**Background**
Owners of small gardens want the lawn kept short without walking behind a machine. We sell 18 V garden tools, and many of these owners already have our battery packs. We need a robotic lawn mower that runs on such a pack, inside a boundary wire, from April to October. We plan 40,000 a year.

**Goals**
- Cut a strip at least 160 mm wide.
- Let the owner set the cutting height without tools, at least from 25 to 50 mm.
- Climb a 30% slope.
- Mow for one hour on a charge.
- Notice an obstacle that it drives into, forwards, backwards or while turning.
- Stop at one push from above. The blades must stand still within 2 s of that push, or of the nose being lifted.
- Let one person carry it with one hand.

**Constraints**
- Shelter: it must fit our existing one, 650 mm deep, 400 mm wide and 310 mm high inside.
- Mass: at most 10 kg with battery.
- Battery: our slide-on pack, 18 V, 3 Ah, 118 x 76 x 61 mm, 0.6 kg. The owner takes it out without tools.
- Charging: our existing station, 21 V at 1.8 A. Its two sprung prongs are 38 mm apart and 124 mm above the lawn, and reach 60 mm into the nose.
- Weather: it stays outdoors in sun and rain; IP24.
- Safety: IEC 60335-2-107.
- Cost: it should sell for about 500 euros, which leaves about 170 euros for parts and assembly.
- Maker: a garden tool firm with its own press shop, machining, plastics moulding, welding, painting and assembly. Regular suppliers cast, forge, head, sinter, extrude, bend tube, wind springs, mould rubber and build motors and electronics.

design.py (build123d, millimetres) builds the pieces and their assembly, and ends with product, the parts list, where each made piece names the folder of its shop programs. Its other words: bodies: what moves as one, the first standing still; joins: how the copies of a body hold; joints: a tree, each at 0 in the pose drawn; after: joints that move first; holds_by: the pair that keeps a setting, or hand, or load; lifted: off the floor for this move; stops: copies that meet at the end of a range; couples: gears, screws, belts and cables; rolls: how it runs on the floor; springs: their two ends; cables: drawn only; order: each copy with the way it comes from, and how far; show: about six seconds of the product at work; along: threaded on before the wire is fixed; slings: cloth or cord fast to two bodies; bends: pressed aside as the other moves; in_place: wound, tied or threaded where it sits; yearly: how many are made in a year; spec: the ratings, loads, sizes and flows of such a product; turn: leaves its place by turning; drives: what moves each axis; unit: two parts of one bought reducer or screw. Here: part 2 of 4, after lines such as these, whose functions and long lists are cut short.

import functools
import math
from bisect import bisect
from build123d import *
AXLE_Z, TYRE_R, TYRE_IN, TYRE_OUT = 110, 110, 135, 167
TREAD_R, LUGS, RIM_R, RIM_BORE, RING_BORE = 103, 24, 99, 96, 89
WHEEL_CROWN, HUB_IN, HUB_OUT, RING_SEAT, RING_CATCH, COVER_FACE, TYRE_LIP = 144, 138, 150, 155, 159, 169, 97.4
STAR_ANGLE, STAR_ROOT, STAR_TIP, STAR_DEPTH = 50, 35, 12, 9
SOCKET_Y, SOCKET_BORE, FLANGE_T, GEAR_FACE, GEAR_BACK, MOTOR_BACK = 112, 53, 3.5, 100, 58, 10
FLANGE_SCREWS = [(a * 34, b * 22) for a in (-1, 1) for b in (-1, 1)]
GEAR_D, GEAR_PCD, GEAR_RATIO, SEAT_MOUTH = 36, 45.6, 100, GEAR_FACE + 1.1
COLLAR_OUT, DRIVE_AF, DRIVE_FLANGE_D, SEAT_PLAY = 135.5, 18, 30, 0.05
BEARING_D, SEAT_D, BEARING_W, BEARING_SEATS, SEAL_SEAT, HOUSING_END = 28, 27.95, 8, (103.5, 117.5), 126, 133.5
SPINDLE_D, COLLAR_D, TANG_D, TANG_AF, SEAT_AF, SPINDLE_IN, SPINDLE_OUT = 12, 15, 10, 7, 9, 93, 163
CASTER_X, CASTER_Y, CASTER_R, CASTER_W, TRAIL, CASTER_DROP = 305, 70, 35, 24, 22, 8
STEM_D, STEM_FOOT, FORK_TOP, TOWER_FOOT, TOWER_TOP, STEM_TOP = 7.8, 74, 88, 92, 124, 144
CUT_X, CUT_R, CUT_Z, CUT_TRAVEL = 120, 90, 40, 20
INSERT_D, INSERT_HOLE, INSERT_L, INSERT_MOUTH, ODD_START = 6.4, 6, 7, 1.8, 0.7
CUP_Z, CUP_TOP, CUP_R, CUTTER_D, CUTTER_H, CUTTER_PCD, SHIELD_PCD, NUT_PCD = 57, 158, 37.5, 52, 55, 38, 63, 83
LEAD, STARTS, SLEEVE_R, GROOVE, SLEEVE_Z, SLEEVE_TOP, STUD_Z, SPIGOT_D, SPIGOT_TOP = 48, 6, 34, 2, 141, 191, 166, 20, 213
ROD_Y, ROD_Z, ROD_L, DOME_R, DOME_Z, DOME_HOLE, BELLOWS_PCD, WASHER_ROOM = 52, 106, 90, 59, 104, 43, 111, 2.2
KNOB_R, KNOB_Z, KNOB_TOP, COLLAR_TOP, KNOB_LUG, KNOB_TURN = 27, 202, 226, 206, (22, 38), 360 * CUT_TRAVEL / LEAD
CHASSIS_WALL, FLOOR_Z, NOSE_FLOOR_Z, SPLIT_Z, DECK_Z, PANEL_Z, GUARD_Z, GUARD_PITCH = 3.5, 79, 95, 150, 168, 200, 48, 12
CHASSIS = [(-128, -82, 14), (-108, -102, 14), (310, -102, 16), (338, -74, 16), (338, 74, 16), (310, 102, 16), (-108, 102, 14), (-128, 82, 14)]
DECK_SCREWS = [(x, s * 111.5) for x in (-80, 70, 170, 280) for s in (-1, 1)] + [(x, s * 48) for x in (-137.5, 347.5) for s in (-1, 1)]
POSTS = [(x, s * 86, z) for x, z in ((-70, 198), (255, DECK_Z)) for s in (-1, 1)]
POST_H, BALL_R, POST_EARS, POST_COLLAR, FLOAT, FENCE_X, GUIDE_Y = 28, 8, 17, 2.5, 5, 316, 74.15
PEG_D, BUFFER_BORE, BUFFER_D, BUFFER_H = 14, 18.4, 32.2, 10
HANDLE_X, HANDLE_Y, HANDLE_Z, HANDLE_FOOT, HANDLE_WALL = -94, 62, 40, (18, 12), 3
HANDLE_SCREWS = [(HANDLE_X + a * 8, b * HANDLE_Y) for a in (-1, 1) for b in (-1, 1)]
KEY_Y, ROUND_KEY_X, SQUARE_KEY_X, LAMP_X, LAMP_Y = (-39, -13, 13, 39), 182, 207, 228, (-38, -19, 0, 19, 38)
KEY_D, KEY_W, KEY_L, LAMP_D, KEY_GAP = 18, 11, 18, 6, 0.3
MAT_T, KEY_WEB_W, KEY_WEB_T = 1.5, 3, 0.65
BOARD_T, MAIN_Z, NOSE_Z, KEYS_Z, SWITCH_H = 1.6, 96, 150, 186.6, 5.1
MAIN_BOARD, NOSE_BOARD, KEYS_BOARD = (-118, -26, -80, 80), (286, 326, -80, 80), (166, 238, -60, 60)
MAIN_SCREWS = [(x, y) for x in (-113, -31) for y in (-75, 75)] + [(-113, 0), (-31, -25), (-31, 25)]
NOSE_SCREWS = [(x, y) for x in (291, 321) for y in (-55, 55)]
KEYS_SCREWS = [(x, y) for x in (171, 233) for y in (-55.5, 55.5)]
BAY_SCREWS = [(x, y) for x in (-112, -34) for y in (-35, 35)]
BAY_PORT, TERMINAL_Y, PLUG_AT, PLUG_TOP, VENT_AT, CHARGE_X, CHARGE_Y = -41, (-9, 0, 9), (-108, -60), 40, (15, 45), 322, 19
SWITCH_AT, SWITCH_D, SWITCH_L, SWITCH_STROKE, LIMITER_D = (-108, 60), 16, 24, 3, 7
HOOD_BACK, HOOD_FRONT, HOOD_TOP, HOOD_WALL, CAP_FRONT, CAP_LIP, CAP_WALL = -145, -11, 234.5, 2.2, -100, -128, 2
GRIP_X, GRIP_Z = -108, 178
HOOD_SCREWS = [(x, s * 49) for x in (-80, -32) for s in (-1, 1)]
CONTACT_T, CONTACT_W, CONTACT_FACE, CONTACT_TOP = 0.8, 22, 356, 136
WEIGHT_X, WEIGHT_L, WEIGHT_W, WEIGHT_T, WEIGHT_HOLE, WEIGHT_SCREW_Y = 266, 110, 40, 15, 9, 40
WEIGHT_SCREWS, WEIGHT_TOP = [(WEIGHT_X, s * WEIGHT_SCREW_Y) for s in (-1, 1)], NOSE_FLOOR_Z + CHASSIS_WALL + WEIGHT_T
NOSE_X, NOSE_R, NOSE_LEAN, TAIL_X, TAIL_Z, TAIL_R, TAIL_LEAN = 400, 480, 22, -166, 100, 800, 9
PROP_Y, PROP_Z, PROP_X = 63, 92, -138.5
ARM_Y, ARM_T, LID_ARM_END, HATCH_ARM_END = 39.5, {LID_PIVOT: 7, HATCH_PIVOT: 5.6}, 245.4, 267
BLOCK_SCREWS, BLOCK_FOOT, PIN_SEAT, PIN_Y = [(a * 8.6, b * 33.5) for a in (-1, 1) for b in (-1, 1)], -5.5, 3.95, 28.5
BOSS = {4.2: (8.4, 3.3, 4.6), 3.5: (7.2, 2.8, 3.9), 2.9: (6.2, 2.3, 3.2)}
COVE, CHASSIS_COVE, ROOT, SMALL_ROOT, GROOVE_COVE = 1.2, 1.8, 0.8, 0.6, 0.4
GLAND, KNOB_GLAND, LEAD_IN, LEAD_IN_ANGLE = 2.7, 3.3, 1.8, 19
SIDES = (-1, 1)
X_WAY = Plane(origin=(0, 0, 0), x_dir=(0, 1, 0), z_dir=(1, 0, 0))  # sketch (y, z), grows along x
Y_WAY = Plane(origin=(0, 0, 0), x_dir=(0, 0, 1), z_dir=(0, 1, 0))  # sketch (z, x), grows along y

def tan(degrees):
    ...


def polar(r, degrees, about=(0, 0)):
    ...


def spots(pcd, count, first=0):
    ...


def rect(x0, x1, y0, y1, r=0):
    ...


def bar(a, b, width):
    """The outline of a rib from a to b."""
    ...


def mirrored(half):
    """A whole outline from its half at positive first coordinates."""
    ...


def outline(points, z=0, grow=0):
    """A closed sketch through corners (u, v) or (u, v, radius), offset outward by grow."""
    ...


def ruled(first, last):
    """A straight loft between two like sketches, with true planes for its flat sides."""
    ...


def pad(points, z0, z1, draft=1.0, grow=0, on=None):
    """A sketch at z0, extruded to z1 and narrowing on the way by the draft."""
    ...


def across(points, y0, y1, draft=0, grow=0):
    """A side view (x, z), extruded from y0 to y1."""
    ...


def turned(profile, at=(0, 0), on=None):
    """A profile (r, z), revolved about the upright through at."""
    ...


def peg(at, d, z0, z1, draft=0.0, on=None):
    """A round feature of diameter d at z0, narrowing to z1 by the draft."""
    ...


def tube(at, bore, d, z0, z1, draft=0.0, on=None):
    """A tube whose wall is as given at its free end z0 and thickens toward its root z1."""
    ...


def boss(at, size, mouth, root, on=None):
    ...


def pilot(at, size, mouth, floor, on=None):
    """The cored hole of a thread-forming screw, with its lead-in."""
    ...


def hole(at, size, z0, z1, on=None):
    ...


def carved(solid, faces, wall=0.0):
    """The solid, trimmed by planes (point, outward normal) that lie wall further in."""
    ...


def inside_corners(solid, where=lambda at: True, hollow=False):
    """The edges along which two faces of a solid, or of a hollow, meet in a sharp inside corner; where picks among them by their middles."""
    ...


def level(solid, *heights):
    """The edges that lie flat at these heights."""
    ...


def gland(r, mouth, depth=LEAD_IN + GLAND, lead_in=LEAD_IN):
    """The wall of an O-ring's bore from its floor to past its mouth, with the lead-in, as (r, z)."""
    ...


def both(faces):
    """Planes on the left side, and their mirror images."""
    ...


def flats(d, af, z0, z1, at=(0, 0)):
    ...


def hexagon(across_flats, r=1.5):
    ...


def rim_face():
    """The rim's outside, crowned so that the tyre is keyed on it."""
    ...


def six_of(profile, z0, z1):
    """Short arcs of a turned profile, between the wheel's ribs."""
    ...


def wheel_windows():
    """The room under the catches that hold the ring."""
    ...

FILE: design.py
@functools.cache
def make_wheel():
    bore = [(RIM_BORE + 0.7, TYRE_OUT - 1), (RIM_BORE + 0.3, HUB_IN + 3.5)]
    with BuildPart() as part:
        add(turned([(0, HUB_IN), (RIM_BORE - 1, HUB_IN, COVE), (RIM_BORE - 0.5, TYRE_IN + 1.5), *rim_face(), *bore, (0, HUB_IN + 3.5)]))
        add(pad(hexagon(DRIVE_AF), HUB_OUT, HUB_IN + 2, -1, 3.2))
        rib = carved(pad(rect(9, RIM_BORE + 1.2, -1.2, 1.2), HUB_IN + 2, RING_SEAT, 0.6), [((10, 0, HUB_OUT - 1), (-0.1, 0, 1))])
        add([rib.rotate(Axis.Z, k * 30) for k in range(12)] + [tube((0, 0), 98, 101.6, HUB_OUT, HUB_IN + 2, 0.6)])
        fillet([e for e in inside_corners(part.part) if e.bounding_box().min.Z < HUB_OUT - 1], COVE)
        add(pad(rect(88.5, 92.8, -0.9, 0.9), RING_SEAT - 1, RING_SEAT + 3, 0.6))  # keys the cover
        add(six_of([(RIM_BORE - 0.3, RING_CATCH), (RIM_BORE + 1.2, RING_CATCH), (RIM_BORE + 1.2, RING_CATCH + 4), (RIM_BORE + 0.8, RING_CATCH + 4), (RIM_BORE - 0.25, RING_CATCH + 1.5)], RING_CATCH - 1, RING_CATCH + 5))
        add(wheel_windows(), mode=Mode.SUBTRACT)
        add([pad(hexagon(DRIVE_AF), HUB_IN - 1, HUB_OUT + 1, 0, -0.04), pad(hexagon(DRIVE_AF), HUB_IN, HUB_IN + 1, 45, 0.5)], mode=Mode.SUBTRACT)
    return part.part


def hub_bore(z0, z1):
    return flats(SPINDLE_D + SEAT_PLAY, SEAT_AF + SEAT_PLAY, z0, z1)


@functools.cache
def make_wheel_hub():
    """Takes the nut's load and the spindle's flats; the wheel sits on its hexagon between flange and washer"""
    edge, floor = SEAT_AF / 2 + 0.5, COLLAR_OUT + 0.3
    with BuildPart() as part:
        add([peg((0, 0), DRIVE_FLANGE_D, COLLAR_OUT, HUB_IN), pad(hexagon(DRIVE_AF), HUB_IN, HUB_OUT, 0)])
        add([hub_bore(COLLAR_OUT - 1, HUB_OUT + 1), peg((0, 0), SPINDLE_D + 1, COLLAR_OUT, floor, 45) & pad(rect(-edge, edge, -9, 9), COLLAR_OUT, floor, 45)], mode=Mode.SUBTRACT)
    return part.part


@functools.cache
def make_tyre():
    middle = (TYRE_IN + TYRE_OUT) / 2
    with BuildPart() as part:
        add(turned([(TYRE_LIP, TYRE_IN), (TREAD_R - 0.5, TYRE_IN), (TREAD_R, middle), (TREAD_R - 0.5, TYRE_OUT), (TYRE_LIP, TYRE_OUT), (TYRE_LIP, TYRE_OUT - 1),
                    *rim_face()[::-1], (TYRE_LIP, TYRE_IN + 1.5)]))
        lug = [(TREAD_R - 2, -4), (TYRE_R - 0.03, -2.4), (TYRE_R - 0.03, 2.4), (TREAD_R - 2, 4)]
        add([pad(lug, middle, end, 1.5).rotate(Axis.Z, (k + shift) * 360 / LUGS) for end, shift in ((TYRE_OUT, 0), (TYRE_IN, 0.5)) for k in range(LUGS)])
    return part.part


@functools.cache
def make_wheel_ring():
    with BuildPart() as part:
        add(turned([(RIM_BORE - 2.3, RING_SEAT), (RIM_BORE - 0.5, RING_SEAT), (RIM_BORE + 0.4, RING_SEAT + 2.6), (RIM_BORE + 0.4, RING_CATCH - 0.15), (RIM_BORE - 0.4, RING_CATCH - 0.15), (RIM_BORE - 0.55, COVER_FACE + 1, 1),
                    (RING_BORE + 0.4, COVER_FACE + 1), (RING_BORE + 0.2, COVER_FACE - 1.5, ROOT), (RIM_BORE - 2.6, COVER_FACE - 1.5)]))
    return part.part


def star_pockets(wall):
    """The three hollows between the cover's arms."""
    floor = COVER_FACE - STAR_DEPTH
    dish = turned([(0, floor - wall), (RING_BORE - 8 + wall * 0.5, floor - wall), (RING_BORE - 3 + wall * 1.1, COVER_FACE + 0.5), (0, COVER_FACE + 0.5)])
    root, tip = Vector(STAR_ROOT, 0), Vector(polar(RING_BORE, 60 - math.degrees(STAR_TIP / RING_BORE)))
    out = (tip - root).normalized()
    pocket = carved(dish, both([((STAR_ROOT, 0, COVER_FACE), (-out.Y, out.X, -1))]), -wall)
    return [pocket.rotate(Axis.Z, 60 + k * 120) for k in range(3)]


@functools.cache
def make_wheel_cover():
    ledge, wall = COVER_FACE - 1.6, 2.4
    with BuildPart() as part:
        add(turned([(0, RING_SEAT), (RIM_BORE - 2.7, RING_SEAT), (RIM_BORE - 2.95, ledge), (RING_BORE, ledge, ROOT), (RING_BORE - 0.2, COVER_FACE), (0, COVER_FACE)]))
        add(star_pockets(0), mode=Mode.SUBTRACT)
        fillet(inside_corners(part.part), COVE)
        add(peg((0, 0), 4, COVER_FACE - 0.4, COVER_FACE + 1, -30), mode=Mode.SUBTRACT)
        add(turned([(0, RING_SEAT - 1), (RIM_BORE - 4.6, RING_SEAT - 1), (RIM_BORE - 4.9, ledge - wall, COVE), (RING_BORE - 3, ledge - wall), (RING_BORE - 4, COVER_FACE - wall), (0, COVER_FACE - wall)])
            .cut(*star_pockets(wall)), mode=Mode.SUBTRACT)
        fillet([e for e in inside_corners(part.part) if e in level(part.part, ledge - wall) and e.length > RING_BORE], COVE)
        fillet([e for e in inside_corners(part.part) if e in level(part.part, COVER_FACE - wall)], COVE)
        add([pad(rect(88, 96, -1.3, 1.3), RING_SEAT - 1, RING_SEAT + 3.3, 3).rotate(Axis.Z, k * 120) for k in range(3)], mode=Mode.SUBTRACT)
    return part.part


# ---- Chassis

@functools.cache
def tub_body(wall):
    """The tub's outside, or what lies a wall further in. Its floor rises over the casters and round the cutter."""
    floor = [(-140, FLOOR_Z), (227, FLOOR_Z, 10), (242, NOSE_FLOOR_Z, 6.5), (360, NOSE_FLOOR_Z), (360, DECK_Z), (-140, DECK_Z)]
    body = (pad(CHASSIS, SPLIT_Z + wall, FLOOR_Z - 1, 1.5, -wall * 0.97) & across(floor, -120, 120, grow=-wall)).solid()
    foot = [e for e in body.edges() if e.bounding_box().max.Z < DOME_Z and not (abs((e @ 0.5).Y) < 1 and CUT_X < (e @ 0.5).X < CASTER_X)]
    r = DOME_R + 1 + wall
    dome = turned([(0, FLOOR_Z - 1), (r, FLOOR_Z - 1), (r - (DOME_Z + wall - FLOOR_Z + 1) * tan(2), DOME_Z + wall, COVE + wall), (0, DOME_Z + wall)], (CUT_X, 0))
    return body.fillet(CHASSIS_COVE + CHASSIS_WALL - wall, foot) - dome


def side_plane(side):
    """Sketch (x, up on the right side and down on the left) round the axle, growing outward."""
    return Plane(origin=(0, 0, AXLE_Z), x_dir=(1, 0, 0), z_dir=(0, side, 0))


def motor_socket():
    """On the right: the tube, four screw bosses and an upright rib between each pair."""
    on, corner = side_plane(-1), FLANGE_SCREWS[-1]
    ribs = [pad(bar((s * corner[0], -corner[1]), (s * corner[0], corner[1]), 1.8), SOCKET_Y - 1.5, 99, -0.7, on=on) for s in SIDES]
    return peg((0, 0), SOCKET_BORE + 8, SOCKET_Y, 94, -0.7, on).fuse(*[boss(p, 4.2, SOCKET_Y, 99, on) for p in FLANGE_SCREWS], *ribs)


def socket_bore(side, grow=0.0):
    """With the O-ring's gland and lead-in at its mouth."""
    r = SOCKET_BORE / 2 + grow
    return turned([(0, 94), (r - 0.2, 94), (r - 0.04, SOCKET_Y - LEAD_IN - GLAND), *gland(r + 1.3, SOCKET_Y)], on=side_plane(side))


def at_each_screw(solid):
    """Copies of a solid whose x points outward, at the deck's screws."""
    return [solid.rotate(Axis.Z, math.copysign(90, y) if abs(y) > 100 else 90 - math.copysign(90, x)).translate((x, y)) for x, y in DECK_SCREWS]


def sector(at, first, last, z0, z1):
    return pad([at, polar(45, first, at), polar(45, last, at)], z0, z1, 0)


@functools.cache
def make_tub():
    casters, rods = [(CASTER_X, s * CASTER_Y) for s in SIDES], [(CUT_X, s * ROD_Y) for s in SIDES]
    bellows = [(CUT_X + x, y) for x, y in spots(BELLOWS_PCD, 6)]
    tower = [(0, TOWER_FOOT - 1), (4.9, TOWER_FOOT - 1), (4.9, TOWER_FOOT + 9), (4.6, TOWER_FOOT + 9.4), (4.8, TOWER_TOP - 9.2), (4.9, TOWER_TOP - 9), (4.9, TOWER_TOP + 1), (0, TOWER_TOP + 1)]
    floor, nose, roof = FLOOR_Z + CHASSIS_WALL, NOSE_FLOOR_Z + CHASSIS_WALL, DOME_Z + CHASSIS_WALL
    with BuildPart() as part:
        add(tub_body(0))
        add([pad(CHASSIS, SPLIT_Z, SPLIT_Z - 5.2, 1.5, 6.2), ruled(outline(CHASSIS, SPLIT_Z - 5.2, 6.2 - 5.2 * tan(1.5)), outline(CHASSIS, SPLIT_Z - 6, -1))])  # rim
        fillet(inside_corners(part.part), CHASSIS_COVE)
        stay = carved(pad(rect(-1.1, 1.1, 99, 107.4), SPLIT_Z - 4, NOSE_FLOOR_Z + 8, 0.55), [((0, 106.6, SPLIT_Z - 6), (0, 1, -0.1))])
        add([stay.rotate(Axis.Z, 90 - 90 * s).translate((x, 0)) for x in (-95, -60, 55, 90, 120, 150, 195, 225, 255, 300) for s in SIDES])  # ribs under the rim
        fin = carved(pad(rect(-16, 18, -1.3, 1.3), FLOOR_Z + 1, GUARD_Z, 0.6), [((-16, 0, FLOOR_Z - 6), (-1, 0, -0.4))])
        add([fin.translate((0, k * GUARD_PITCH)) for k in range(-7, 8)])  # finger guard behind the disc
        fillet(inside_corners(part.part), ROOT)
        add([motor_socket().rotate(Axis.Z, a) for a in (0, 180)])
        fillet(inside_corners(part.part), ROOT)
        add([pad(rect(PROP_X + FLOAT - 0.1, -122, s * PROP_Y - 1.5, s * PROP_Y + 1.5), SPLIT_Z - 4, PROP_Z - 6, 0.55) for s in SIDES])  # the rear skirt's props meet these
        fillet(inside_corners(part.part, lambda at: at.X > PROP_X + FLOAT + 1), ROOT)
        add([pad(bar(p, (p[0] / 2, p[1] / 2), 1.8), SOCKET_Y - 0.5, 99, -0.7, on=side_plane(s)) for s in SIDES for p in FLANGE_SCREWS])  # they tie the socket to its bosses
        add([peg(p, BOSS[4.2][0] + 0.4, SPLIT_Z, SPLIT_Z - 15, 1) for p in DECK_SCREWS] + at_each_screw(pad(rect(-11, -2, -1.4, 1.4), SPLIT_Z - 1, SPLIT_Z - 14.5, 1)))
        add(tub_body(CHASSIS_WALL), mode=Mode.SUBTRACT)
        fillet(part.faces().sort_by(Axis.Z)[-1].inner_wires()[0].edges(), ROOT)  # leads the deck's lip in
        add(pad(CHASSIS, SPLIT_Z - 3, SPLIT_Z + 1, -1, 4) - pad(CHASSIS, SPLIT_Z - 4, SPLIT_Z + 2, 1, -1), mode=Mode.SUBTRACT)  # gasket groove
        fillet(level(part.part, SPLIT_Z - 3), ROOT)
        drum = turned([(DOME_R + 1.6, roof - 2), (DOME_R + 1.6, floor - 1), (DOME_R + 5.1, floor - 1), (DOME_R + 4.3, SPLIT_Z - 4), (DOME_R + 2.1, SPLIT_Z - 4)], (CUT_X, 0))
        add(drum - pad(rect(50, 70, -8, 24, 1), roof + 4, SPLIT_Z, -3))  # keeps the leads from the carriage
        fillet(inside_corners(part.part, lambda at: math.hypot(at.X - CUT_X, at.Y) < DOME_R + 6 and at.Z < roof + 1), ROOT)
        add([boss(p, 3.5, MAIN_Z, floor - 1) for p in MAIN_SCREWS] + [boss(p, 4.2, FLOOR_Z + 13, floor - 1) for p in HANDLE_SCREWS])
        add([boss(p, 3.5, WEIGHT_TOP - 1, nose - 1) for p in WEIGHT_SCREWS])  # they end under the weight's top, so that the washers clamp it
        add([pad(bar((x, -101), (x, 101), 2), floor - 1, floor + 6, 0.6) & tub_body(1.5) for x in (-72, 50, 200)])  # floor ribs
        add([pad(bar((-126, s * HANDLE_Y), (-72, s * HANDLE_Y), 2), floor - 1, floor + 8, 0.6) & tub_body(1.5) for s in SIDES])
        add([turned([(0, TOWER_FOOT), (8.4, TOWER_FOOT), (8.6, nose - 1), (8.3, TOWER_TOP), (0, TOWER_TOP)], p) for p in casters])
        gusset = carved(pad(rect(6, 24, -1, 1), nose - 1, TOWER_TOP - 7, 0.6), [((23, 0, nose + 1), (1, 0, 0.7))])
        add([gusset.rotate(Axis.Z, a).translate(p) for p in casters for a in (0, 90, 180, 270)])
        fillet(inside_corners(part.part, lambda at: abs(at.Y) < 98 and -125 < at.X < 333 and at.Z < TOWER_TOP and math.hypot(at.X - CUT_X, at.Y) > DOME_R + 6), ROOT)
        add([peg(p, 10.6, roof + 12, roof - 1, -0.7) for p in rods] + [boss(p, 3.5, DOME_Z + 10, roof - 1) for p in bellows])
        add([pad(rect(HANDLE_X + a * (HANDLE_FOOT[0] - 1.1), HANDLE_X + a * (HANDLE_FOOT[0] + 1.1), s * (HANDLE_Y - 7), s * (HANDLE_Y + 7)), FLOOR_Z + 1, FLOOR_Z - 2, 1) for a in SIDES for s in SIDES])  # the handle's feet lie between these
        add([pad(rect(CHARGE_X - 7, CHARGE_X + 11, y - 0.9, y + 0.9), NOSE_FLOOR_Z + 1, NOSE_FLOOR_Z - 2, 1) for s in SIDES for y in (s * CHARGE_Y - CONTACT_W / 2 - 1.1, s * CHARGE_Y + CONTACT_W / 2 + 1.1)])
        add([socket_bore(s) for s in SIDES] + [pilot(p, 4.2, SOCKET_Y, 101, side_plane(s)) for s in SIDES for p in FLANGE_SCREWS], mode=Mode.SUBTRACT)
        add([pilot(p, 4.2, SPLIT_Z, SPLIT_Z - 12.5) for p in DECK_SCREWS] + [pilot(p, 3.5, MAIN_Z, floor) for p in MAIN_SCREWS] + [peg(p, 6.12, ROD_Z, roof + 13, -0.55) for p in rods]
            + [turned(tower, p) for p in casters] + [peg((CHARGE_X, s * CHARGE_Y), d, 90, z) for s in SIDES for d, z in ((LIMITER_D + 0.2, 100), (LIMITER_D + 4, NOSE_FLOOR_Z + 1.15))]
            + [peg((CUT_X, 0), 2 * DOME_HOLE, DOME_Z - 1, roof + 1, -1)] + [pilot(p, 3.5, DOME_Z, DOME_Z + 7.6) for p in bellows] + [pilot(p, 4.2, FLOOR_Z, FLOOR_Z + 10.7) for p in HANDLE_SCREWS], mode=Mode.SUBTRACT)
        add([pilot(p, 3.5, WEIGHT_TOP - 1, nose) for p in WEIGHT_SCREWS], mode=Mode.SUBTRACT)
    return part.part


@functools.cache
def make_nose_weight():
    """Flat bar that keeps the casters on the lawn uphill."""
    with BuildPart() as part:
        with BuildSketch():
            Rectangle(WEIGHT_W, WEIGHT_L)
            with Locations(*[(0, y) for _, y in WEIGHT_SCREWS]):
                Circle(WEIGHT_HOLE / 2, mode=Mode.SUBTRACT)
        extrude(amount=WEIGHT_T)
    return part.part


def handle_body(wall):
    """Two feet and the bar between them."""
    (a, b), low = HANDLE_FOOT, HANDLE_Z - wall
    feet = [pad(rect(HANDLE_X - a, HANDLE_X + a, s * HANDLE_Y - b, s * HANDLE_Y + b, 6), low, FLOOR_Z - wall, 2, wall * (tan(2) - 1)) for s in SIDES]
    grip = [(HANDLE_X - 11 + wall, low), (HANDLE_X + 11 - wall, low), (HANDLE_X + 10.4 - wall, HANDLE_Z + 13 - wall, 6 - wall), (HANDLE_X - 10.4 + wall, HANDLE_Z + 13 - wall, 6 - wall)]
    return across(grip, -HANDLE_Y, HANDLE_Y).fuse(*feet)


@functools.cache
def make_carrying_handle():
    """Under the tail, behind the finger guard."""
    with BuildPart() as part:
        add(handle_body(0))
        add([handle_body(HANDLE_WALL)] + [hole(p, 4.2, FLOOR_Z - 5, FLOOR_Z + 1) for p in HANDLE_SCREWS], mode=Mode.SUBTRACT)
    return part.part


@functools.cache
def make_gasket():
    with BuildPart() as part:
        add(pad(CHASSIS, SPLIT_Z - 3, SPLIT_Z + 0.75, 0, 3.1))
        add(pad(CHASSIS, SPLIT_Z - 4, SPLIT_Z + 2, 0, -0.1), mode=Mode.SUBTRACT)
    return part.part


@functools.cache
def deck_body(wall):
    """The low deck, the raised panel and the rear posts' pedestals."""
    def tier(plan, top, foot, edge, grow=0):
        block = pad(plan, top - wall, foot, -2, grow - wall)
        return block.fillet(edge + (CHASSIS_COVE - edge) * wall / CHASSIS_WALL, level(block, top - wall))

    tiers = [tier(rect(54, 244, -69, 69, 9), PANEL_Z, DECK_Z - 8, CHASSIS_WALL)]
    tiers += [tier(rect(x - 23, x + 23, math.copysign(GUIDE_Y - 4, y), y + math.copysign(10.5, y), 6), z, DECK_Z - 8, 1) for x, y, z in POSTS if z > DECK_Z]
    body = tier(CHASSIS, DECK_Z, SPLIT_Z - 2 * wall, CHASSIS_WALL, -2.6).fuse(*tiers).solid()
    return body.fillet(CHASSIS_COVE, inside_corners(body))


def keys(z0, z1, grow=0.0, draft=0):
    """Four round keys, four oblong ones and five lamps."""
    return ([peg((ROUND_KEY_X, y), KEY_D + 2 * grow, z0, z1, draft) for y in KEY_Y]
            + [pad(rect(SQUARE_KEY_X - KEY_W / 2, SQUARE_KEY_X + KEY_W / 2, y - KEY_L / 2, y + KEY_L / 2, 2), z0, z1, draft, grow) for y in KEY_Y]
            + [peg((LAMP_X, y), LAMP_D + 2 * grow, z0, z1, draft) for y in LAMP_Y])

@functools.cache
def make_deck():
    knob, low, high = (CUT_X, 0), DECK_Z - CHASSIS_WALL, PANEL_Z - CHASSIS_WALL
    ears = [((x + s * POST_EARS, y), z) for x, y, z in POSTS for s in SIDES]
    tapped = [(p, z + POST_COLLAR, z) for p, z in ears] + [(p, DECK_Z, DECK_Z) for p in BAY_SCREWS + HOOD_SCREWS]
    stop = tube(knob, 40, 47.6, PANEL_Z + 4.6, PANEL_Z - 1, 1) & sector(knob, KNOB_LUG[1] + KNOB_TURN, KNOB_LUG[0] + 360 - KNOB_TURN, PANEL_Z - 2, PANEL_Z + 5)
    with BuildPart() as part:
        add(deck_body(0))
        add([pad(CHASSIS, SPLIT_Z, SPLIT_Z + 3, 0, 6.2), pad(CHASSIS, SPLIT_Z + 1, SPLIT_Z - 3, 2, -0.2 - CHASSIS_WALL)])
        fillet(inside_corners(part.part, lambda at: at.Z > SPLIT_Z + 1), CHASSIS_COVE)
        fillet(inside_corners(part.part), SMALL_ROOT)
        cheeks = [carved(pad(rect(-14, 3, s * 4.8, s * 6.9), SPLIT_Z + 2, DECK_Z - 3, 0.6), [((2.5, 0, SPLIT_Z + 4), (0.6, 0, 1))]) for s in SIDES]
        add(at_each_screw(pad([(-6, -8.2), (5.5, -8.2, 2), (5.5, 8.2, 2), (-6, 8.2)], SPLIT_Z, SPLIT_Z + 3, 0).fuse(*cheeks)))
        fillet([e for e in inside_corners(part.part, lambda at: at.Z > SPLIT_Z + 2) if e.length > 2.3], SMALL_ROOT)  # along the cheeks
        add(deck_body(CHASSIS_WALL), mode=Mode.SUBTRACT)
        add([pad(bar((x, s * 73), (x, s * 98), 2.2), low + 1, low - 8, 0.6) for x in (30, 90, 150, 210) for s in SIDES] + [pad(bar((x, -98), (x, 98), 2.2), low + 1, low - 8, 0.6) for x in (-20, 262)])
        fillet(inside_corners(part.part, lambda at: at.Z > SPLIT_Z + 4 and abs(at.Y) < 98 and -124 < at.X < 334), ROOT)
        add([boss(p, 3.5, z - 10.5, z - 2) for p, _, z in tapped] + [peg(p, 5.6, z - 1, z + POST_COLLAR, 1) for p, z in ears] + [boss(p, 2.9, NOSE_Z + BOARD_T, low + 1) for p in NOSE_SCREWS] + [boss(p, 2.9, KEYS_Z + BOARD_T, high + 1) for p in KEYS_SCREWS]
            + [turned([(3.7, high - 3.5), (5.2, high - 3.5), (5.3, high + 1), (3.08, high + 1), (3.12, high - 2.7)], (CUT_X, s * ROD_Y)) for s in SIDES] + [tube(knob, 30, 34, SLEEVE_TOP + WASHER_ROOM, high + 1, 1), peg((BAY_PORT, 0), 33.6, low - 3.5, low + 1, -1)])
        add([peg(knob, 26.6, COLLAR_TOP, PANEL_Z - 1, -1), stop, tube((FENCE_X, 0), BUFFER_D - 0.1, BUFFER_D + 4.8, DECK_Z + BUFFER_H, DECK_Z - 2.5, 0.6)])
        add([pad(rect(x - 10, x + 10, math.copysign(GUIDE_Y - 2.4, y), math.copysign(GUIDE_Y, y)), z + POST_H - 3, z - 1, -0.6) for x, y, z in POSTS[:2]])  # the shell's rear sockets slide along the outside of these
        fillet([e for e in inside_corners(part.part) if e.geom_type == GeomType.CIRCLE and e.is_closed], SMALL_ROOT)  # round the bosses and collars
        add([pilot(p, 3.5, mouth, z - 8.5) for p, mouth, z in tapped] + [pilot(p, 2.9, NOSE_Z + BOARD_T, low) for p in NOSE_SCREWS] + [pilot(p, 2.9, KEYS_Z + BOARD_T, high + 0.5) for p in KEYS_SCREWS]
            + [hole(p, 4.2, SPLIT_Z - 1, SPLIT_Z + 4) for p in DECK_SCREWS] + [peg(p, d + 0.2, low - 1, DECK_Z + 1) for p, d in ((PLUG_AT, 12), (VENT_AT, 12), (SWITCH_AT, SWITCH_D))]
            + [turned([(0, low - 5), (12.9, low - 5), (12.9, DECK_Z - LEAD_IN - GLAND), *gland(14.3, DECK_Z)], (BAY_PORT, 0))] + keys(high - 1, PANEL_Z + 1, KEY_GAP)
            + [turned([(0, high - 1), (10.6, high - 1), (10.2, high + 1.5), (10.25, COLLAR_TOP - KNOB_GLAND), *gland(11.6, COLLAR_TOP, KNOB_GLAND, 1.3)], knob)], mode=Mode.SUBTRACT)
        ticks = [bar(polar(30, k * KNOB_TURN / 8, knob), polar(34 if k % 2 else 37, k * KNOB_TURN / 8, knob), 1.4) for k in range(-8, 9)]  # one for each 2.5 mm of cutting height
        add([pad(t, PANEL_Z - 0.4, PANEL_Z + 1, 0) for t in ticks], mode=Mode.SUBTRACT)
    return part.part


@functools.cache
def make_keymat():
    top, back, front = PANEL_Z - CHASSIS_WALL, KEYS_BOARD[0] + 1, KEYS_BOARD[1] - 1
    edge = [(x, s * y, 3) for s in SIDES for x, y in ((back, 46), (back + 10, 55), (front - 10, 55), (front, 46))[::-s]]
    web = top - MAT_T + KEY_WEB_T
    with BuildPart() as part:
        add(pad(edge, KEYS_Z + BOARD_T, top, 1))
        add(pad(edge, KEYS_Z, top - MAT_T, 1, -2.2), mode=Mode.SUBTRACT)
        add(keys(web, top + 1, KEY_WEB_W, -2)[:2 * len(KEY_Y)], mode=Mode.SUBTRACT)  # each key hangs in a thin web that is clear of the deck and its glue
        add(keys(web, PANEL_Z + 1.6, 0, 2))
        add([peg((x, y), 4, KEYS_Z + BOARD_T + SWITCH_H + 0.35, web - 0.2, -3) for x in (ROUND_KEY_X, SQUARE_KEY_X) for y in KEY_Y]
            + [peg((LAMP_X, y), 4, KEYS_Z + BOARD_T + 2, top - 1, -3) for y in LAMP_Y])  # plungers and light pipes
    return part.part


FOIL, FOIL_T = rect(164, 240, -54, 54, 4), 0.5


@functools.cache
def make_keypad_foil():
    with BuildPart() as part:
        add(pad(FOIL, 0, FOIL_T, 0))
        add(keys(-1, 1, KEY_GAP), mode=Mode.SUBTRACT)
    return part.part


def rail_window():
    """The room under the rails; the pack's latch catches on its rear edge."""
    return pad(rect(-126.15, -60, -26.55, 26.55), DECK_Z - 1, DECK_Z + 8.2, 3)


@functools.cache
def make_battery_socket():
    top = DECK_Z + 3
    with BuildPart() as part:
        add(pad(rect(-134, -22, -41, 41, 4), DECK_Z, top, 0))
        shoulder = DECK_Z - LEAD_IN  # keeps the O-ring under the deck's lead-in
        add(turned([(10.6, DECK_Z - 6.2), (12.15, DECK_Z - 6.2), (12.7, DECK_Z - 4.6), (12.72, shoulder, GROOVE_COVE), (14.1, shoulder), (14.15, DECK_Z + 1), (10.5, DECK_Z + 1)], (BAY_PORT, 0)))  # seals in the deck; the terminals are potted in it
        add([pad(rect(-122, -64, s * 25, s * 29), top - 1, DECK_Z + 11, 1) for s in SIDES] + [pad(rect(-46.8, -44.4, s * 14, s * 26), top - 1, DECK_Z + 9, 1) for s in SIDES])
        add(rail_window(), mode=Mode.SUBTRACT)
        add([pad(rect(-121.8, -64.2, s * 22, s * 26), DECK_Z + 8.2, DECK_Z + 11, 0) for s in SIDES])  # the pack's rails
        add([hole(p, 3.5, DECK_Z - 1, top + 1) for p in BAY_SCREWS] + [pad(rect(BAY_PORT - 3.08, BAY_PORT + 3.08, y - 0.56, y + 0.56), DECK_Z - 1, top + 1, 0) for y in TERMINAL_Y], mode=Mode.SUBTRACT)
    return part.part


def hood_section(foot=DECK_Z):
    """The battery hood seen from behind."""
    return mirrored([(43.6 + (DECK_Z - foot) * tan(3), foot), (43.6 - (HOOD_TOP - DECK_Z) * tan(3), HOOD_TOP, 6.2)])


def hood_mouth():
    """It leans as the tail does."""
    return [((HOOD_BACK, 0, DECK_Z), (-1, 0, tan(TAIL_LEAN)))]


def hood_body(wall):
    return carved(pad(hood_section(DECK_Z - 2 * wall), HOOD_BACK - 10, 0, 0, -wall, X_WAY), [((HOOD_FRONT, 0, DECK_Z), (1, 0, tan(1.5)))], wall)


def hood_grip():
    """The step in roof and side walls that bares the pack's end for the fingers."""
    back, top = HOOD_BACK - 10, HOOD_TOP + 1
    return across([(back, GRIP_Z), (GRIP_X - (top - GRIP_Z) * tan(3), GRIP_Z, 6), (GRIP_X, top), (back, top)], -60, 60)


@functools.cache
def make_battery_hood():
    """Roofs the pack and its terminals; the socket's plate locates it."""
    room = hood_body(HOOD_WALL).solid()
    with BuildPart() as part:
        add(carved(hood_body(0), hood_mouth()))
        add([pad([(x - 5, 0.8 * y), (x - 5, 1.1 * y, 4), (x + 5, 1.1 * y, 4), (x + 5, 0.8 * y)], DECK_Z, DECK_Z + 3, 1) for x, y in HOOD_SCREWS])
        add([room.fillet(COVE, inside_corners(room, lambda at: at.X > HOOD_FRONT - 10 and at.Z > DECK_Z, True))] + [hole(p, 3.5, DECK_Z - 1, DECK_Z + 4) for p in HOOD_SCREWS], mode=Mode.SUBTRACT)
        add(hood_grip(), mode=Mode.SUBTRACT)
    return part.part


@functools.cache
def make_battery_cap():
    """Stretches over the hood's stepped mouth and under the socket's end; it is pulled off by its tab."""
    with BuildPart() as part:
        add(carved(pad(hood_section(), HOOD_BACK - 10, CAP_FRONT, 0, CAP_WALL, X_WAY), hood_mouth(), -CAP_WALL))
        add(carved(pad(rect(-12, 12, HOOD_TOP - 4, HOOD_TOP + 10, 4), HOOD_BACK, CAP_FRONT, 0, on=X_WAY), hood_mouth() + [(hood_mouth()[0][0], (1, 0, -tan(TAIL_LEAN)))], -CAP_WALL / 2).translate((-1, 0, 0)))
        add(carved(pad(hood_section(), HOOD_BACK - 10, CAP_FRONT + 1, 0, -0.2, X_WAY), hood_mouth()), mode=Mode.SUBTRACT)
        add(across(rect(CAP_LIP, CAP_FRONT + 1, DECK_Z - 5, DECK_Z + 0.2), -60, 60), mode=Mode.SUBTRACT)  # ahead of its lip it stands over the deck
    return part.part


@functools.cache
def make_collision_buffer():
    """Cushions the last 3 mm of the shell's float, whichever way it goes."""
    with BuildPart() as part:
        with BuildSketch():
            Circle(BUFFER_D / 2)
            Circle(BUFFER_BORE / 2, mode=Mode.SUBTRACT)
        extrude(amount=BUFFER_H)
    return part.part


TERMINAL = [(-3, -13, 0.6), (3, -13, 0.6), (3, 0), (4.5, 0, 0.5), (4.5, 8, 0.6), (-17, 8, 0.6), (-19, 6.5, 0.6), (-19, 3, 0.6), (-17, 1.5, 0.6), (-4.5, 1.5, 0.5), (-4.5, 0, 0.5), (-3, 0)]
TERMINAL_EYE = (0, -10)


@functools.cache
def make_battery_terminal():
    with BuildPart() as part:
        add(pad(TERMINAL, 0, 1, 0))
        add(peg(TERMINAL_EYE, 2, -1, 2), mode=Mode.SUBTRACT)
    return part.part


CONTACT_BEND, CONTACT_TAIL = 2.5, 8


@functools.cache
def make_charging_contact():
    reach, rise = CONTACT_FACE - CHARGE_X, CONTACT_TOP - NOSE_FLOOR_Z + CONTACT_T
    with BuildPart() as part:
        add(across([(-CONTACT_TAIL, 0), (reach, 0, CONTACT_BEND + CONTACT_T), (reach, rise), (reach - CONTACT_T, rise), (reach - CONTACT_T, CONTACT_T, CONTACT_BEND), (-CONTACT_TAIL, CONTACT_T)], -CONTACT_W / 2, CONTACT_W / 2))
        fillet(part.edges().filter_by(Axis.X).group_by(Axis.Z)[-1] + part.edges().filter_by(Axis.Z).group_by(Axis.X)[0], 2)
        add(peg((0, 0), 4.3, -1, 2), mode=Mode.SUBTRACT)
    return part.part


def board(edge, screws, d):
    with BuildPart() as part:
        with BuildSketch():
            RectangleRounded(edge[1] - edge[0], edge[3] - edge[2], 5)
            with Locations(*[(x - (edge[0] + edge[1]) / 2, y) for x, y in screws]):
                Circle(d / 2, mode=Mode.SUBTRACT)
        extrude(amount=BOARD_T)
    return part.part


@functools.cache
def make_main_board():
    return board(MAIN_BOARD, MAIN_SCREWS, 3.8)


@functools.cache
def make_sensor_board():
    return board(NOSE_BOARD, NOSE_SCREWS, 3.2)


@functools.cache
def make_keypad_board():
    return board(KEYS_BOARD, KEYS_SCREWS, 3.2)


# ---- Shell posts and hinges

def eared(width):
    return rect(-POST_EARS - 5, POST_EARS + 5, -width / 2, width / 2, 5)


@functools.cache
def make_shell_post():
    with BuildPart() as part:
        add(pad(eared(19), 0, 3, 0))
        add(turned([(0, 2), (9, 2), (7.6, 7), (6, POST_H - 4), (0, POST_H - 4)]))
        with Locations((0, 0, POST_H)):
            Sphere(BALL_R)
        add([peg((0, 0), 6, -1, POST_H + 3, 1)] + [peg((s * POST_EARS, 0), 5.6, -1, 4) for s in SIDES], mode=Mode.SUBTRACT)
    return part.part


@functools.cache
def make_post_socket():
    with BuildPart() as part:
        add(pad(eared(23), 0, 3, 0))
        add([turned([(0, -1), (BALL_R + 1.5, -1), (BALL_R - 1.15, 2), (BALL_R - 1.15, 4), (0, 4)])] + [hole((s * POST_EARS, 0), 3.5, -1, 4) for s in SIDES], mode=Mode.SUBTRACT)
    return part.part


@functools.cache
def make_hinge_block():
    """Two eyes on a bar, each with a screw before and behind it."""
    end = ARM_Y - 0.5
    half = [(4.4, -end + 11), (13, -end + 11, 3), (13, -end, 3)][::-1] + [(4.4, end - 11), (13, end - 11, 3), (13, end, 3)]
    with BuildPart() as part:
        add(pad(mirrored(half), BLOCK_FOOT, -2.5, 0))
        add([pad(rect(-4.3, 4.3, s * (end - 11), s * (end - 0.05)), -3, 4.2, 0.6) for s in SIDES])
        add([hole(p, 3.5, BLOCK_FOOT - 1, 0) for p in BLOCK_SCREWS] + [peg((0, 0), PIN_SEAT, -50, 50, on=Y_WAY)], mode=Mode.SUBTRACT)
    return part.part


LID_WIRE, LID_COIL_R, LID_COIL_PITCH, LID_COIL_TURN, LID_LEG, LID_TAIL, LID_HOOK, LID_HOOK_R, LID_COIL_Y = 1.3, 3.7, 1.4, 8 * 360 + LID_ARM_END - 163, 16, 14, 3, 2, 48.7


def lid_spring_path():
    """Hook under the lid's arm, its bend, the leg to the coil and the leg that bears on the shell; about the lid's pivot."""
    point = lambda u, y: Vector(u[0], y, u[1])
    heading = point(polar(1, LID_COIL_TURN), 0)
    first, last = point(polar(LID_COIL_R, 90 + LID_COIL_TURN), LID_COIL_Y), point((0, LID_COIL_R), LID_COIL_Y + LID_COIL_PITCH * LID_COIL_TURN / 360)
    knee = first - heading * LID_LEG
    hook = knee - (heading + Vector(0, 1, 0)) * LID_HOOK_R
    return [Edge.make_line(hook - Vector(0, LID_HOOK, 0), hook), Edge.make_tangent_arc(hook, (0, 1, 0), knee), Edge.make_line(knee, first), Edge.make_line(last, last + Vector(LID_TAIL, 0, 0))]


@functools.cache
def make_lid_spring():
    *hook, leg = lid_spring_path()
    r = LID_WIRE / 2 + 0.02
    with BuildPart() as part:
        add(tube((0, 0), 2 * (LID_COIL_R - r), 2 * (LID_COIL_R + r), LID_COIL_Y - r, (leg @ 0).Y + r, on=Y_WAY))
        add([Solid.sweep(Face(Wire.make_circle(LID_WIRE / 2, Plane(path[0] @ 0, z_dir=path[0] % 0))), Wire(path)) for path in (hook, [leg])])
    return part.part


STOP_WIRE, STOP_COIL_D, STOP_COIL_L = 0.8, 8.6, 25.4


@functools.cache
def make_stop_spring():
    with BuildPart() as part:
        add(tube((0, 0), STOP_COIL_D - 2 * STOP_WIRE, STOP_COIL_D, 0, STOP_COIL_L))
    return part.part


ELECTRODE = [(0, -9), (1, -9), (1.25, -8.5), (1.25, 0), (2.5, 0), (2.5, 1.5, 0.9), (0, 1.5)]


@functools.cache
def make_rain_electrode():
    with BuildPart() as part:
        add(turned(ELECTRODE))
    return part.part


# ---- Wheel drive, with z outward from the mower's middle

@functools.cache
def make_motor_flange():
    face, end, r = SOCKET_Y + FLANGE_T, HOUSING_END, SEAT_D / 2
    screws = spots(GEAR_PCD, 4, 45)
    with BuildPart() as part:
        add(pad(rect(-41, 41, -31, 31, 7), SOCKET_Y, face, 1))
        add(turned([(0, GEAR_FACE + 0.5), (17, GEAR_FACE + 0.5), (17.5, SOCKET_Y + 1), (17.25, end), (0, end)]))
        spigot, shoulder = SOCKET_BORE / 2 - 0.25, SOCKET_Y - LEAD_IN  # the O-ring rides on the spigot, and the shoulder takes it past the tub's lead-in
        add(turned([(spigot - 1.95, SOCKET_Y - 8), (spigot - 0.55, SOCKET_Y - 8), (spigot - 0.03, SOCKET_Y - 6.4), (spigot, shoulder, GROOVE_COVE), (spigot + 1.35, shoulder), (spigot + 1.4, SOCKET_Y + 1), (spigot - 2.05, SOCKET_Y + 1)]))
        add([boss(p, 2.9, GEAR_FACE, SOCKET_Y + 1) for p in screws] + [pad(bar((p[0] * 0.72, p[1] * 0.72), p, 1.8), GEAR_FACE + 1, SOCKET_Y + 1, -0.6) for p in screws])
        gusset = carved(pad(rect(16, 29, -1.1, 1.1), face - 1, end - 3, 0.6), [((28.5, 0, face + 1), (1, 0, 0.85))])
        add([gusset.rotate(Axis.Z, 45 * k) for k in range(8)])
        inner, outer = BEARING_SEATS  # two 6001 bearings and a 15 x 30 x 7 seal; the inner seat also centres the gearbox by its pilot
        add(turned([(0, GEAR_FACE), (14.5, GEAR_FACE), (14.5, GEAR_FACE + 0.5), (r, SEAT_MOUTH), (r, inner + BEARING_W), (12.7, inner + BEARING_W), (12.6, SOCKET_Y + 1), (12.7, outer), (r, outer), (r, outer + BEARING_W - 0.6), (14.4, SEAL_SEAT),
                    (14.92, SEAL_SEAT), (15, end - 0.5), (15.5, end), (15.5, end + 1), (0, end + 1)]), mode=Mode.SUBTRACT)
        add([hole(p, 4.2, SOCKET_Y - 1, face + 1) for p in FLANGE_SCREWS] + [pilot(p, 2.9, GEAR_FACE, GEAR_FACE + 9) for p in screws], mode=Mode.SUBTRACT)
    return part.part


TANG_END, CLIP_D, CLIP_W, THREAD_D, RELIEF_D, RELIEF_W = 101, 11.5, 1.1, 8, 6.2, 2
COLLAR_IN, SEAT_END = BEARING_SEATS[1] + BEARING_W, HUB_OUT - 0.5


@functools.cache
def make_wheel_spindle():
    r, clip = SPINDLE_D / 2, BEARING_SEATS[0]
    with BuildPart() as part:
        add(turned([(0, SPINDLE_IN), (TANG_D / 2 - 0.5, SPINDLE_IN), (TANG_D / 2, SPINDLE_IN + 0.5), (TANG_D / 2, TANG_END - 1), (r - 0.5, TANG_END - 1), (r, TANG_END - 0.5),
                    (r, clip - CLIP_W), (CLIP_D / 2, clip - CLIP_W), (CLIP_D / 2, clip), (r, clip), (r, COLLAR_IN - CLIP_W), (CLIP_D / 2, COLLAR_IN - CLIP_W), (CLIP_D / 2, COLLAR_IN), (COLLAR_D / 2, COLLAR_IN),
                    (COLLAR_D / 2, COLLAR_OUT - 1), (COLLAR_D / 2 - 0.5, COLLAR_OUT), (r, COLLAR_OUT), (r, SEAT_END - 0.5), (r - 0.5, SEAT_END), (RELIEF_D / 2, SEAT_END), (RELIEF_D / 2, SEAT_END + RELIEF_W), (THREAD_D / 2, SEAT_END + RELIEF_W),
                    (THREAD_D / 2, SPINDLE_OUT - 1), (THREAD_D / 2 - 1, SPINDLE_OUT), (0, SPINDLE_OUT)]))
        add([pad(rect(s * af / 2, s * 9, -9, 9), z0, z1, 0) for s in SIDES for af, z0, z1 in ((TANG_AF, SPINDLE_IN - 1, TANG_END - 1), (SEAT_AF, COLLAR_OUT, SEAT_END + 1))], mode=Mode.SUBTRACT)
    return part.part


@functools.cache
def make_wheel_stator():
    with BuildPart() as part:
        add(turned([(0, MOTOR_BACK), (GEAR_D / 2 - 1, MOTOR_BACK), (GEAR_D / 2, MOTOR_BACK + 1), (GEAR_D / 2, GEAR_BACK), (2.05, GEAR_BACK), (2.05, GEAR_BACK - 5), (11.4, GEAR_BACK - 5), (11.4, MOTOR_BACK + 8), (2.05, MOTOR_BACK + 8), (2.05, MOTOR_BACK + 3), (0, MOTOR_BACK + 3)]))
    return part.part


@functools.cache
def make_wheel_rotor():
    with BuildPart() as part:
        add([peg((0, 0), 4, MOTOR_BACK + 3.1, GEAR_BACK + 9), peg((0, 0), 22, MOTOR_BACK + 8.1, GEAR_BACK - 5.1), peg((0, 0), 7, GEAR_BACK + 3, GEAR_BACK + 9)])
    return part.part


@functools.cache
def make_reducer_case():
    r, end = SEAT_D / 2 - 0.02, BEARING_SEATS[0] - 0.3  # its pilot
    with BuildPart() as part:
        add(turned([(2.5, GEAR_BACK), (GEAR_D / 2, GEAR_BACK), (GEAR_D / 2, GEAR_FACE - 3), (26, GEAR_FACE - 3), (26, GEAR_FACE), (r, GEAR_FACE), (r, end - 0.4), (r - 0.4, end), (12, end), (12, GEAR_FACE),
                    (9.5, GEAR_FACE), (9.5, GEAR_FACE - 3), (GEAR_D / 2 - 2.5, GEAR_FACE - 3), (GEAR_D / 2 - 2.5, GEAR_BACK + 2.5), (2.5, GEAR_BACK + 2.5)]))
        add([hole(p, 2.9, GEAR_FACE - 4, GEAR_FACE + 1) for p in spots(GEAR_PCD, 4, 45)], mode=Mode.SUBTRACT)
    return part.part


@functools.cache
def make_reducer_carrier():
    with BuildPart() as part:
        add([peg((0, 0), GEAR_D - 5.2, GEAR_BACK + 2.6, GEAR_FACE - 3.1), peg((0, 0), 16, GEAR_FACE - 4, TANG_END - 1.3)])
        add([peg((0, 0), 7.4, GEAR_BACK, GEAR_BACK + 9.5), flats(TANG_D + 0.08, TANG_AF + 0.08, SPINDLE_IN - 0.5, GEAR_FACE)], mode=Mode.SUBTRACT)
    return part.part


# ---- Casters, with z on the swivel axis

FORK_CROWN, FORK_HALF, STEM_COLLAR, STEM_NECK, STEM_CLIP, AXLE_D, AXLE_CLIP = 76, 16.4, 13, 7.4, TOWER_TOP + 1 + CASTER_DROP, 5.9, 34.6
FORK_SIDE = [(-36, FORK_CROWN + 1), (-TRAIL - 8, CASTER_R - 8, 6), (-TRAIL + 5, CASTER_R - 8, 6), (11, 68), (11.5, FORK_CROWN + 1)]


def fork_body(wall):
    return pad(rect(-50, 30, -FORK_HALF, FORK_HALF), FORK_CROWN - wall, 20, -1, -wall)


@functools.cache
def make_caster_fork():
    with BuildPart() as part:
        add(fork_body(0))
        add(fork_body(3), mode=Mode.SUBTRACT)
        add(across(FORK_SIDE, -20, 20), mode=Mode.INTERSECT)
        add(peg((0, 0), 13.4, FORK_TOP, FORK_CROWN - 1, -1))
        gusset = carved(pad(rect(5, 15, -1.1, 1.1), FORK_CROWN - 1, FORK_TOP - 1, 0.6), [((14.5, 0, FORK_CROWN + 1), (1, 0, 0.85))])
        add([gusset.rotate(Axis.Z, a) for a in (90, 270)] + [carved(pad(rect(-33, -5, -1.1, 1.1), FORK_CROWN - 1, FORK_TOP - 1, 0.6), [((-32, 0, FORK_CROWN + 1), (-0.4, 0, 1))])])
        add([peg((0, 0), STEM_D - 0.08, 70, FORK_TOP + 1), peg((CASTER_R, -TRAIL), 6.1, -20, 20, on=Y_WAY)], mode=Mode.SUBTRACT)
    return part.part


@functools.cache
def make_caster_wheel():
    half = [(3.13, 7.5), (3.5, 13.4), (5.6, 13.4), (5.9, 1.5, 1), (CASTER_R - 3.4, 1.5, 1), (CASTER_R - 3.1, CASTER_W / 2), (CASTER_R - 0.9, CASTER_W / 2, 1), (CASTER_R - 0.3, 6)]
    with BuildPart() as part:
        add(turned([(3.05, 0), *half, (CASTER_R, 0), *[(p[0], -p[1], *p[2:]) for p in half[::-1]]]))
        add([pad(rect(5, CASTER_R - 2.6, -0.9, 0.9), 0, s * 9, 0.8).rotate(Axis.Z, 60 * k) for s in SIDES for k in range(6)])
    return part.part


STEM = [(0, STEM_FOOT), (3.4, STEM_FOOT), (STEM_D / 2, STEM_FOOT + 1), (STEM_D / 2, FORK_TOP), (STEM_COLLAR / 2, FORK_TOP, 0.4), (STEM_COLLAR / 2, TOWER_FOOT - 1, 0.4), (STEM_D / 2, TOWER_FOOT - 1),
        (STEM_D / 2, STEM_CLIP - 2), (STEM_NECK / 2, STEM_CLIP - 1.5), (STEM_NECK / 2, STEM_TOP - 0.4), (3.3, STEM_TOP), (0, STEM_TOP)]


@functools.cache
def make_caster_stem():
    with BuildPart() as part:
        add(turned(STEM))
        add(tube((0, 0), 6, 10, STEM_CLIP, STEM_CLIP + 0.75), mode=Mode.SUBTRACT)  # groove for a DIN 6799 6 clip
    return part.part


AXLE = [(0, -2), (5, -2, 0.6), (5, 0), (AXLE_D / 2, 0), (AXLE_D / 2, AXLE_CLIP + 2.5), (AXLE_D / 2 - 0.5, AXLE_CLIP + 3.4), (0, AXLE_CLIP + 3.4)]


@functools.cache
def make_caster_axle():
    with BuildPart() as part:
        add(turned(AXLE))
        add(tube((0, 0), 5, 8, AXLE_CLIP, AXLE_CLIP + 0.75), mode=Mode.SUBTRACT)  # groove for a DIN 6799 5 clip
    return part.part


# ---- Cutter and height setting, with z on the cutter's axis; but for the knob

def cup_body(wall):
    return peg((0, 0), 2 * (CUP_R - wall * 0.87), CUP_Z + wall, CUP_TOP + wall, -0.7)


def lug(inner, centre, z0, z1, draft):
    """A screw boss that joins a round wall."""
    r = BOSS[3.5][0] / 2
    way = math.copysign(1, centre - inner)
    return pad([(inner, -r), (centre + way * r, -r, r - 0.3), (centre + way * r, r, r - 0.3), (inner, r)], z0, z1, draft)


def cable_slot():
    return pad(mirrored([(4, 101, 2), (7.1, CUP_TOP + 1)]), -45, -30, 0, on=X_WAY)


@functools.cache
def make_motor_cup():
    quarters = (45, 135, 225, 315)
    with BuildPart() as part:
        add(cup_body(0))
        add([lug(CUP_R - 0.5, NUT_PCD / 2, CUP_TOP, CUP_TOP - 11, 1).rotate(Axis.Z, a) for a in quarters])
        add(cup_body(3), mode=Mode.SUBTRACT)
        add([lug(CUP_R - 1.5, SHIELD_PCD / 2, CUP_Z + 2, CUP_Z + 11, 1).rotate(Axis.Z, a) for a in quarters])
        fillet(inside_corners(part.part, lambda at: not CUP_Z + 12 < at.Z < CUP_TOP - 10), 1.5)
        add([peg((0, 0), 22.2, CUP_Z - 1, CUP_Z + 4), turned(rect(22.2, 24.4, CUP_Z + 1.85, CUP_Z + 4, GROOVE_COVE)), cable_slot()] + [peg(p, 4.4, CUP_Z - 1, CUP_Z + 4) for p in spots(CUTTER_PCD, 4, 45)]
            + [pilot(p, 3.5, CUP_Z, CUP_Z + 9) for p in spots(SHIELD_PCD, 4, 45)] + [pilot(p, 3.5, CUP_TOP, CUP_TOP - 9) for p in spots(NUT_PCD, 4, 45)], mode=Mode.SUBTRACT)
    return part.part


@functools.cache
def make_lift_nut():
    top, bore, plate = STUD_Z + 6, SLEEVE_R + 0.3, CUP_TOP + 3
    guide = [(0, 141), (3.6, 141), (3.2, CUP_TOP - 7.5), (3.2, CUP_TOP + 7.5), (3.6, top + 1), (0, top + 1)]
    with BuildPart() as part:
        add([peg((0, 0), 79, CUP_TOP, plate), pad(rect(-9, 9, -ROD_Y - 7, ROD_Y + 7, 6), CUP_TOP, plate, 0)] + [lug(CUP_R, NUT_PCD / 2, CUP_TOP, plate, 0).rotate(Axis.Z, 45 + 90 * k) for k in range(4)])
        add(turned([(0, CUP_TOP - 2.5), (35.8, CUP_TOP - 2.5), (35.9, CUP_TOP + 1), (37.1, CUP_TOP + 1), (36.9, top), (0, top)]))
        add([turned([(0, 142), (5.2, 142), (5.5, CUP_TOP + 1.5), (5.25, top), (0, top)], (0, s * ROD_Y)) for s in SIDES] + [pad(rect(-1.1, 1.1, s * 36, s * (ROD_Y - 4)), plate - 1, top - 1, 0.6) for s in SIDES])
        add([turned([(0, CUP_TOP - 3), (bore + 0.15, CUP_TOP - 3), (bore, STUD_Z), (bore + 0.1, top + 1), (0, top + 1)])] + [turned(guide, (0, s * ROD_Y)) for s in SIDES]
            + [hole(p, 3.5, CUP_TOP - 1, plate + 1) for p in spots(NUT_PCD, 4, 45)], mode=Mode.SUBTRACT)
        stud = lambda more: peg((0, STUD_Z), 2.85 + more, SLEEVE_R - GROOVE + 0.25, bore + 1, -26.5, X_WAY)  # runs in the sleeve's thread
        add([stud(0 if k else 2 * ODD_START - 0.05).rotate(Axis.Z, k * 360 / STARTS) for k in range(STARTS)])
    return part.part


def spigot(grow, edge):
    """A D-shaped plug that narrows upward, with its top edge rounded."""
    foot = COLLAR_TOP - 1
    flank = lambda back, r: [(back, foot), (r + grow, foot), (r + grow - (SPIGOT_TOP - foot) * tan(0.6), SPIGOT_TOP, edge), (back, SPIGOT_TOP)]
    return turned(flank(0, SPIGOT_D / 2)) & across(flank(-12, 8.7), -12, 12)


@functools.cache
def make_threaded_sleeve():
    """A six-start trapezoidal thread outside, a spigot for the knob on top. One start is wider, for the nut's one thick stud: it clocks the scale."""
    first, edges, per_mm = -(STUD_Z - SLEEVE_Z) * 360 / LEAD, [], 360 / LEAD
    for k in range(STARTS):
        at = lambda r, axial: Vector(*polar(r, first + k * 360 / STARTS + axial * per_mm), SLEEVE_Z)
        root, middle = SLEEVE_R - GROOVE, SLEEVE_R - GROOVE / 2
        half, land = 1.5 + ODD_START * (k == 0), 5.5 - ODD_START * (k == STARTS - 1)
        flank = lambda s: (at(root, s * half), at(middle, s * (half + 0.5)), at(SLEEVE_R, s * (half + 1)))
        edges += [Edge.make_three_point_arc(*p) for p in (flank(-1)[::-1], (at(root, -half), at(root, 0), at(root, half)), flank(1), (at(SLEEVE_R, half + 1), at(SLEEVE_R, 4), at(SLEEVE_R, land)))]
    with BuildPart() as part:
        add(Solid.extrude_linear_with_rotation(Face(Wire(edges)), (0, 0, SLEEVE_Z), (0, 0, SLEEVE_TOP - SLEEVE_Z), (SLEEVE_TOP - SLEEVE_Z) * per_mm))
        add([peg((0, 0), SPIGOT_D, COLLAR_TOP - 0.1, SLEEVE_TOP - 1, -0.55), spigot(0, 1)])
        fillet(level(part.part, SLEEVE_TOP).sort_by_distance((0, 0, SLEEVE_TOP))[0], COVE)
        add(turned([(0, SLEEVE_Z - 1), (30.5, SLEEVE_Z - 1), (30, SLEEVE_TOP - 3, 1), (7.4, SLEEVE_TOP - 3), (7, SPIGOT_TOP - 2.5, ROOT), (4.2, SPIGOT_TOP - 2.5, ROOT), (4, SPIGOT_TOP - 13.6), (0, SPIGOT_TOP - 13.6)]), mode=Mode.SUBTRACT)
        add(pilot((0, 0), 4.2, SPIGOT_TOP, SPIGOT_TOP - 11.6), mode=Mode.SUBTRACT)
    return part.part


def knob_body(wall):
    lobes = [(*polar(r, 60 * k + a), 4) for k in range(6) for r, a in ((KNOB_R - 1, -13), (KNOB_R - 1, 13), (KNOB_R - 8, 30))]
    return peg((0, 0), 2 * (KNOB_R - wall), KNOB_Z - wall, KNOB_Z + 5.5 - wall, 3).fuse(pad(lobes, KNOB_Z + 2, KNOB_TOP - wall, 3, -wall))


@functools.cache
def make_height_knob():
    with BuildPart() as part:
        add(knob_body(0))
        add(pad([(KNOB_R - 2, -2.2), (KNOB_R + 2.5, 0, 0.5), (KNOB_R - 2, 2.2)], KNOB_Z, KNOB_Z + 3, 0))  # pointer
        add(knob_body(2.2), mode=Mode.SUBTRACT)
        add(peg((0, 0), 25.6, COLLAR_TOP, KNOB_TOP - 1, -0.6))  # hub
        add(peg((0, 0), 20.4, SPIGOT_TOP + 2.5, KNOB_TOP + 1, -2), mode=Mode.SUBTRACT)
        fillet(inside_corners(part.part, lambda at: at.Z > KNOB_Z + 3.1), COVE)
        add(tube((0, 0), 40.4, 2 * KNOB_R - 3, KNOB_Z, KNOB_Z + 4) & sector((0, 0), *KNOB_LUG, KNOB_Z - 1, KNOB_TOP))  # stop lug
        add([spigot(0.05, ROOT), hole((0, 0), 4.2, SPIGOT_TOP - 1, KNOB_TOP)], mode=Mode.SUBTRACT)
    return part.part


BELLOWS_FOLDS, BELLOWS_WALL, CUFF_D, TIE_SEAT, RING_T, RING_EDGE, BEAD_R, BEAD_H, BEAD_ROOM = 4, 1.1, 2 * CUP_R + 1.8, CUP_Z + 3, 5, 1, 52.4, 2.4, 1.8
RING_Z = DOME_Z - RING_T


def bellows_line(shift):
    """The bellows' wall from the cuff on the cup to the bead under the tub, moved outward by shift."""
    low, high, inner, outer = CUP_Z + 10, DOME_Z - BEAD_ROOM / 2, 40.6, 48.4
    step = (high - low) / (2 * BELLOWS_FOLDS)
    line = [(CUP_R + 0.55 + shift, CUP_Z + 1), (CUP_R + 0.55 + shift, low - shift)]
    for k in range(BELLOWS_FOLDS):
        z = low + 2 * k * step
        line += [(outer + shift, z - shift, 1.6 + shift), (outer + shift, z + step + shift, 1.6 + shift), (inner + shift, z + step + shift, 1.6 - shift), (inner + shift, z + 2 * step - shift, 1.6 - shift)]
    return line + [(BEAD_R - 1, high - shift)]


@functools.cache
def make_bellows():
    with BuildPart() as part:
        add(turned(bellows_line(BELLOWS_WALL / 2) + bellows_line(-BELLOWS_WALL / 2)[::-1]))
        add([tube((0, 0), CUFF_D - 1, CUFF_D + 1.6, TIE_SEAT + lift, TIE_SEAT + lift + 0.9) for lift in (-1, 3.7)])  # a bead on each side of the tie
        foot = DOME_Z - (BEAD_ROOM + BEAD_H) / 2
        add(turned(rect(BEAD_R - 2, BEAD_R, foot, foot + BEAD_H, 0.6)))
    return part.part

@functools.cache
def make_bellows_ring():
    with BuildPart() as part:
        add(tube((0, 0), 99.8, 2 * DOME_R - 0.8, 0, RING_T, 1))
        fillet(part.edges().group_by(Axis.Z)[-1].sort_by(SortBy.LENGTH)[-1], RING_EDGE)  # clears the dome's corner
        add([hole(p, 3.5, -1, RING_T + 1) for p in spots(BELLOWS_PCD, 6)] + [peg((0, 0), 2 * BEAD_R + 0.6, RING_T - BEAD_ROOM, RING_T + 1)], mode=Mode.SUBTRACT)
    return part.part
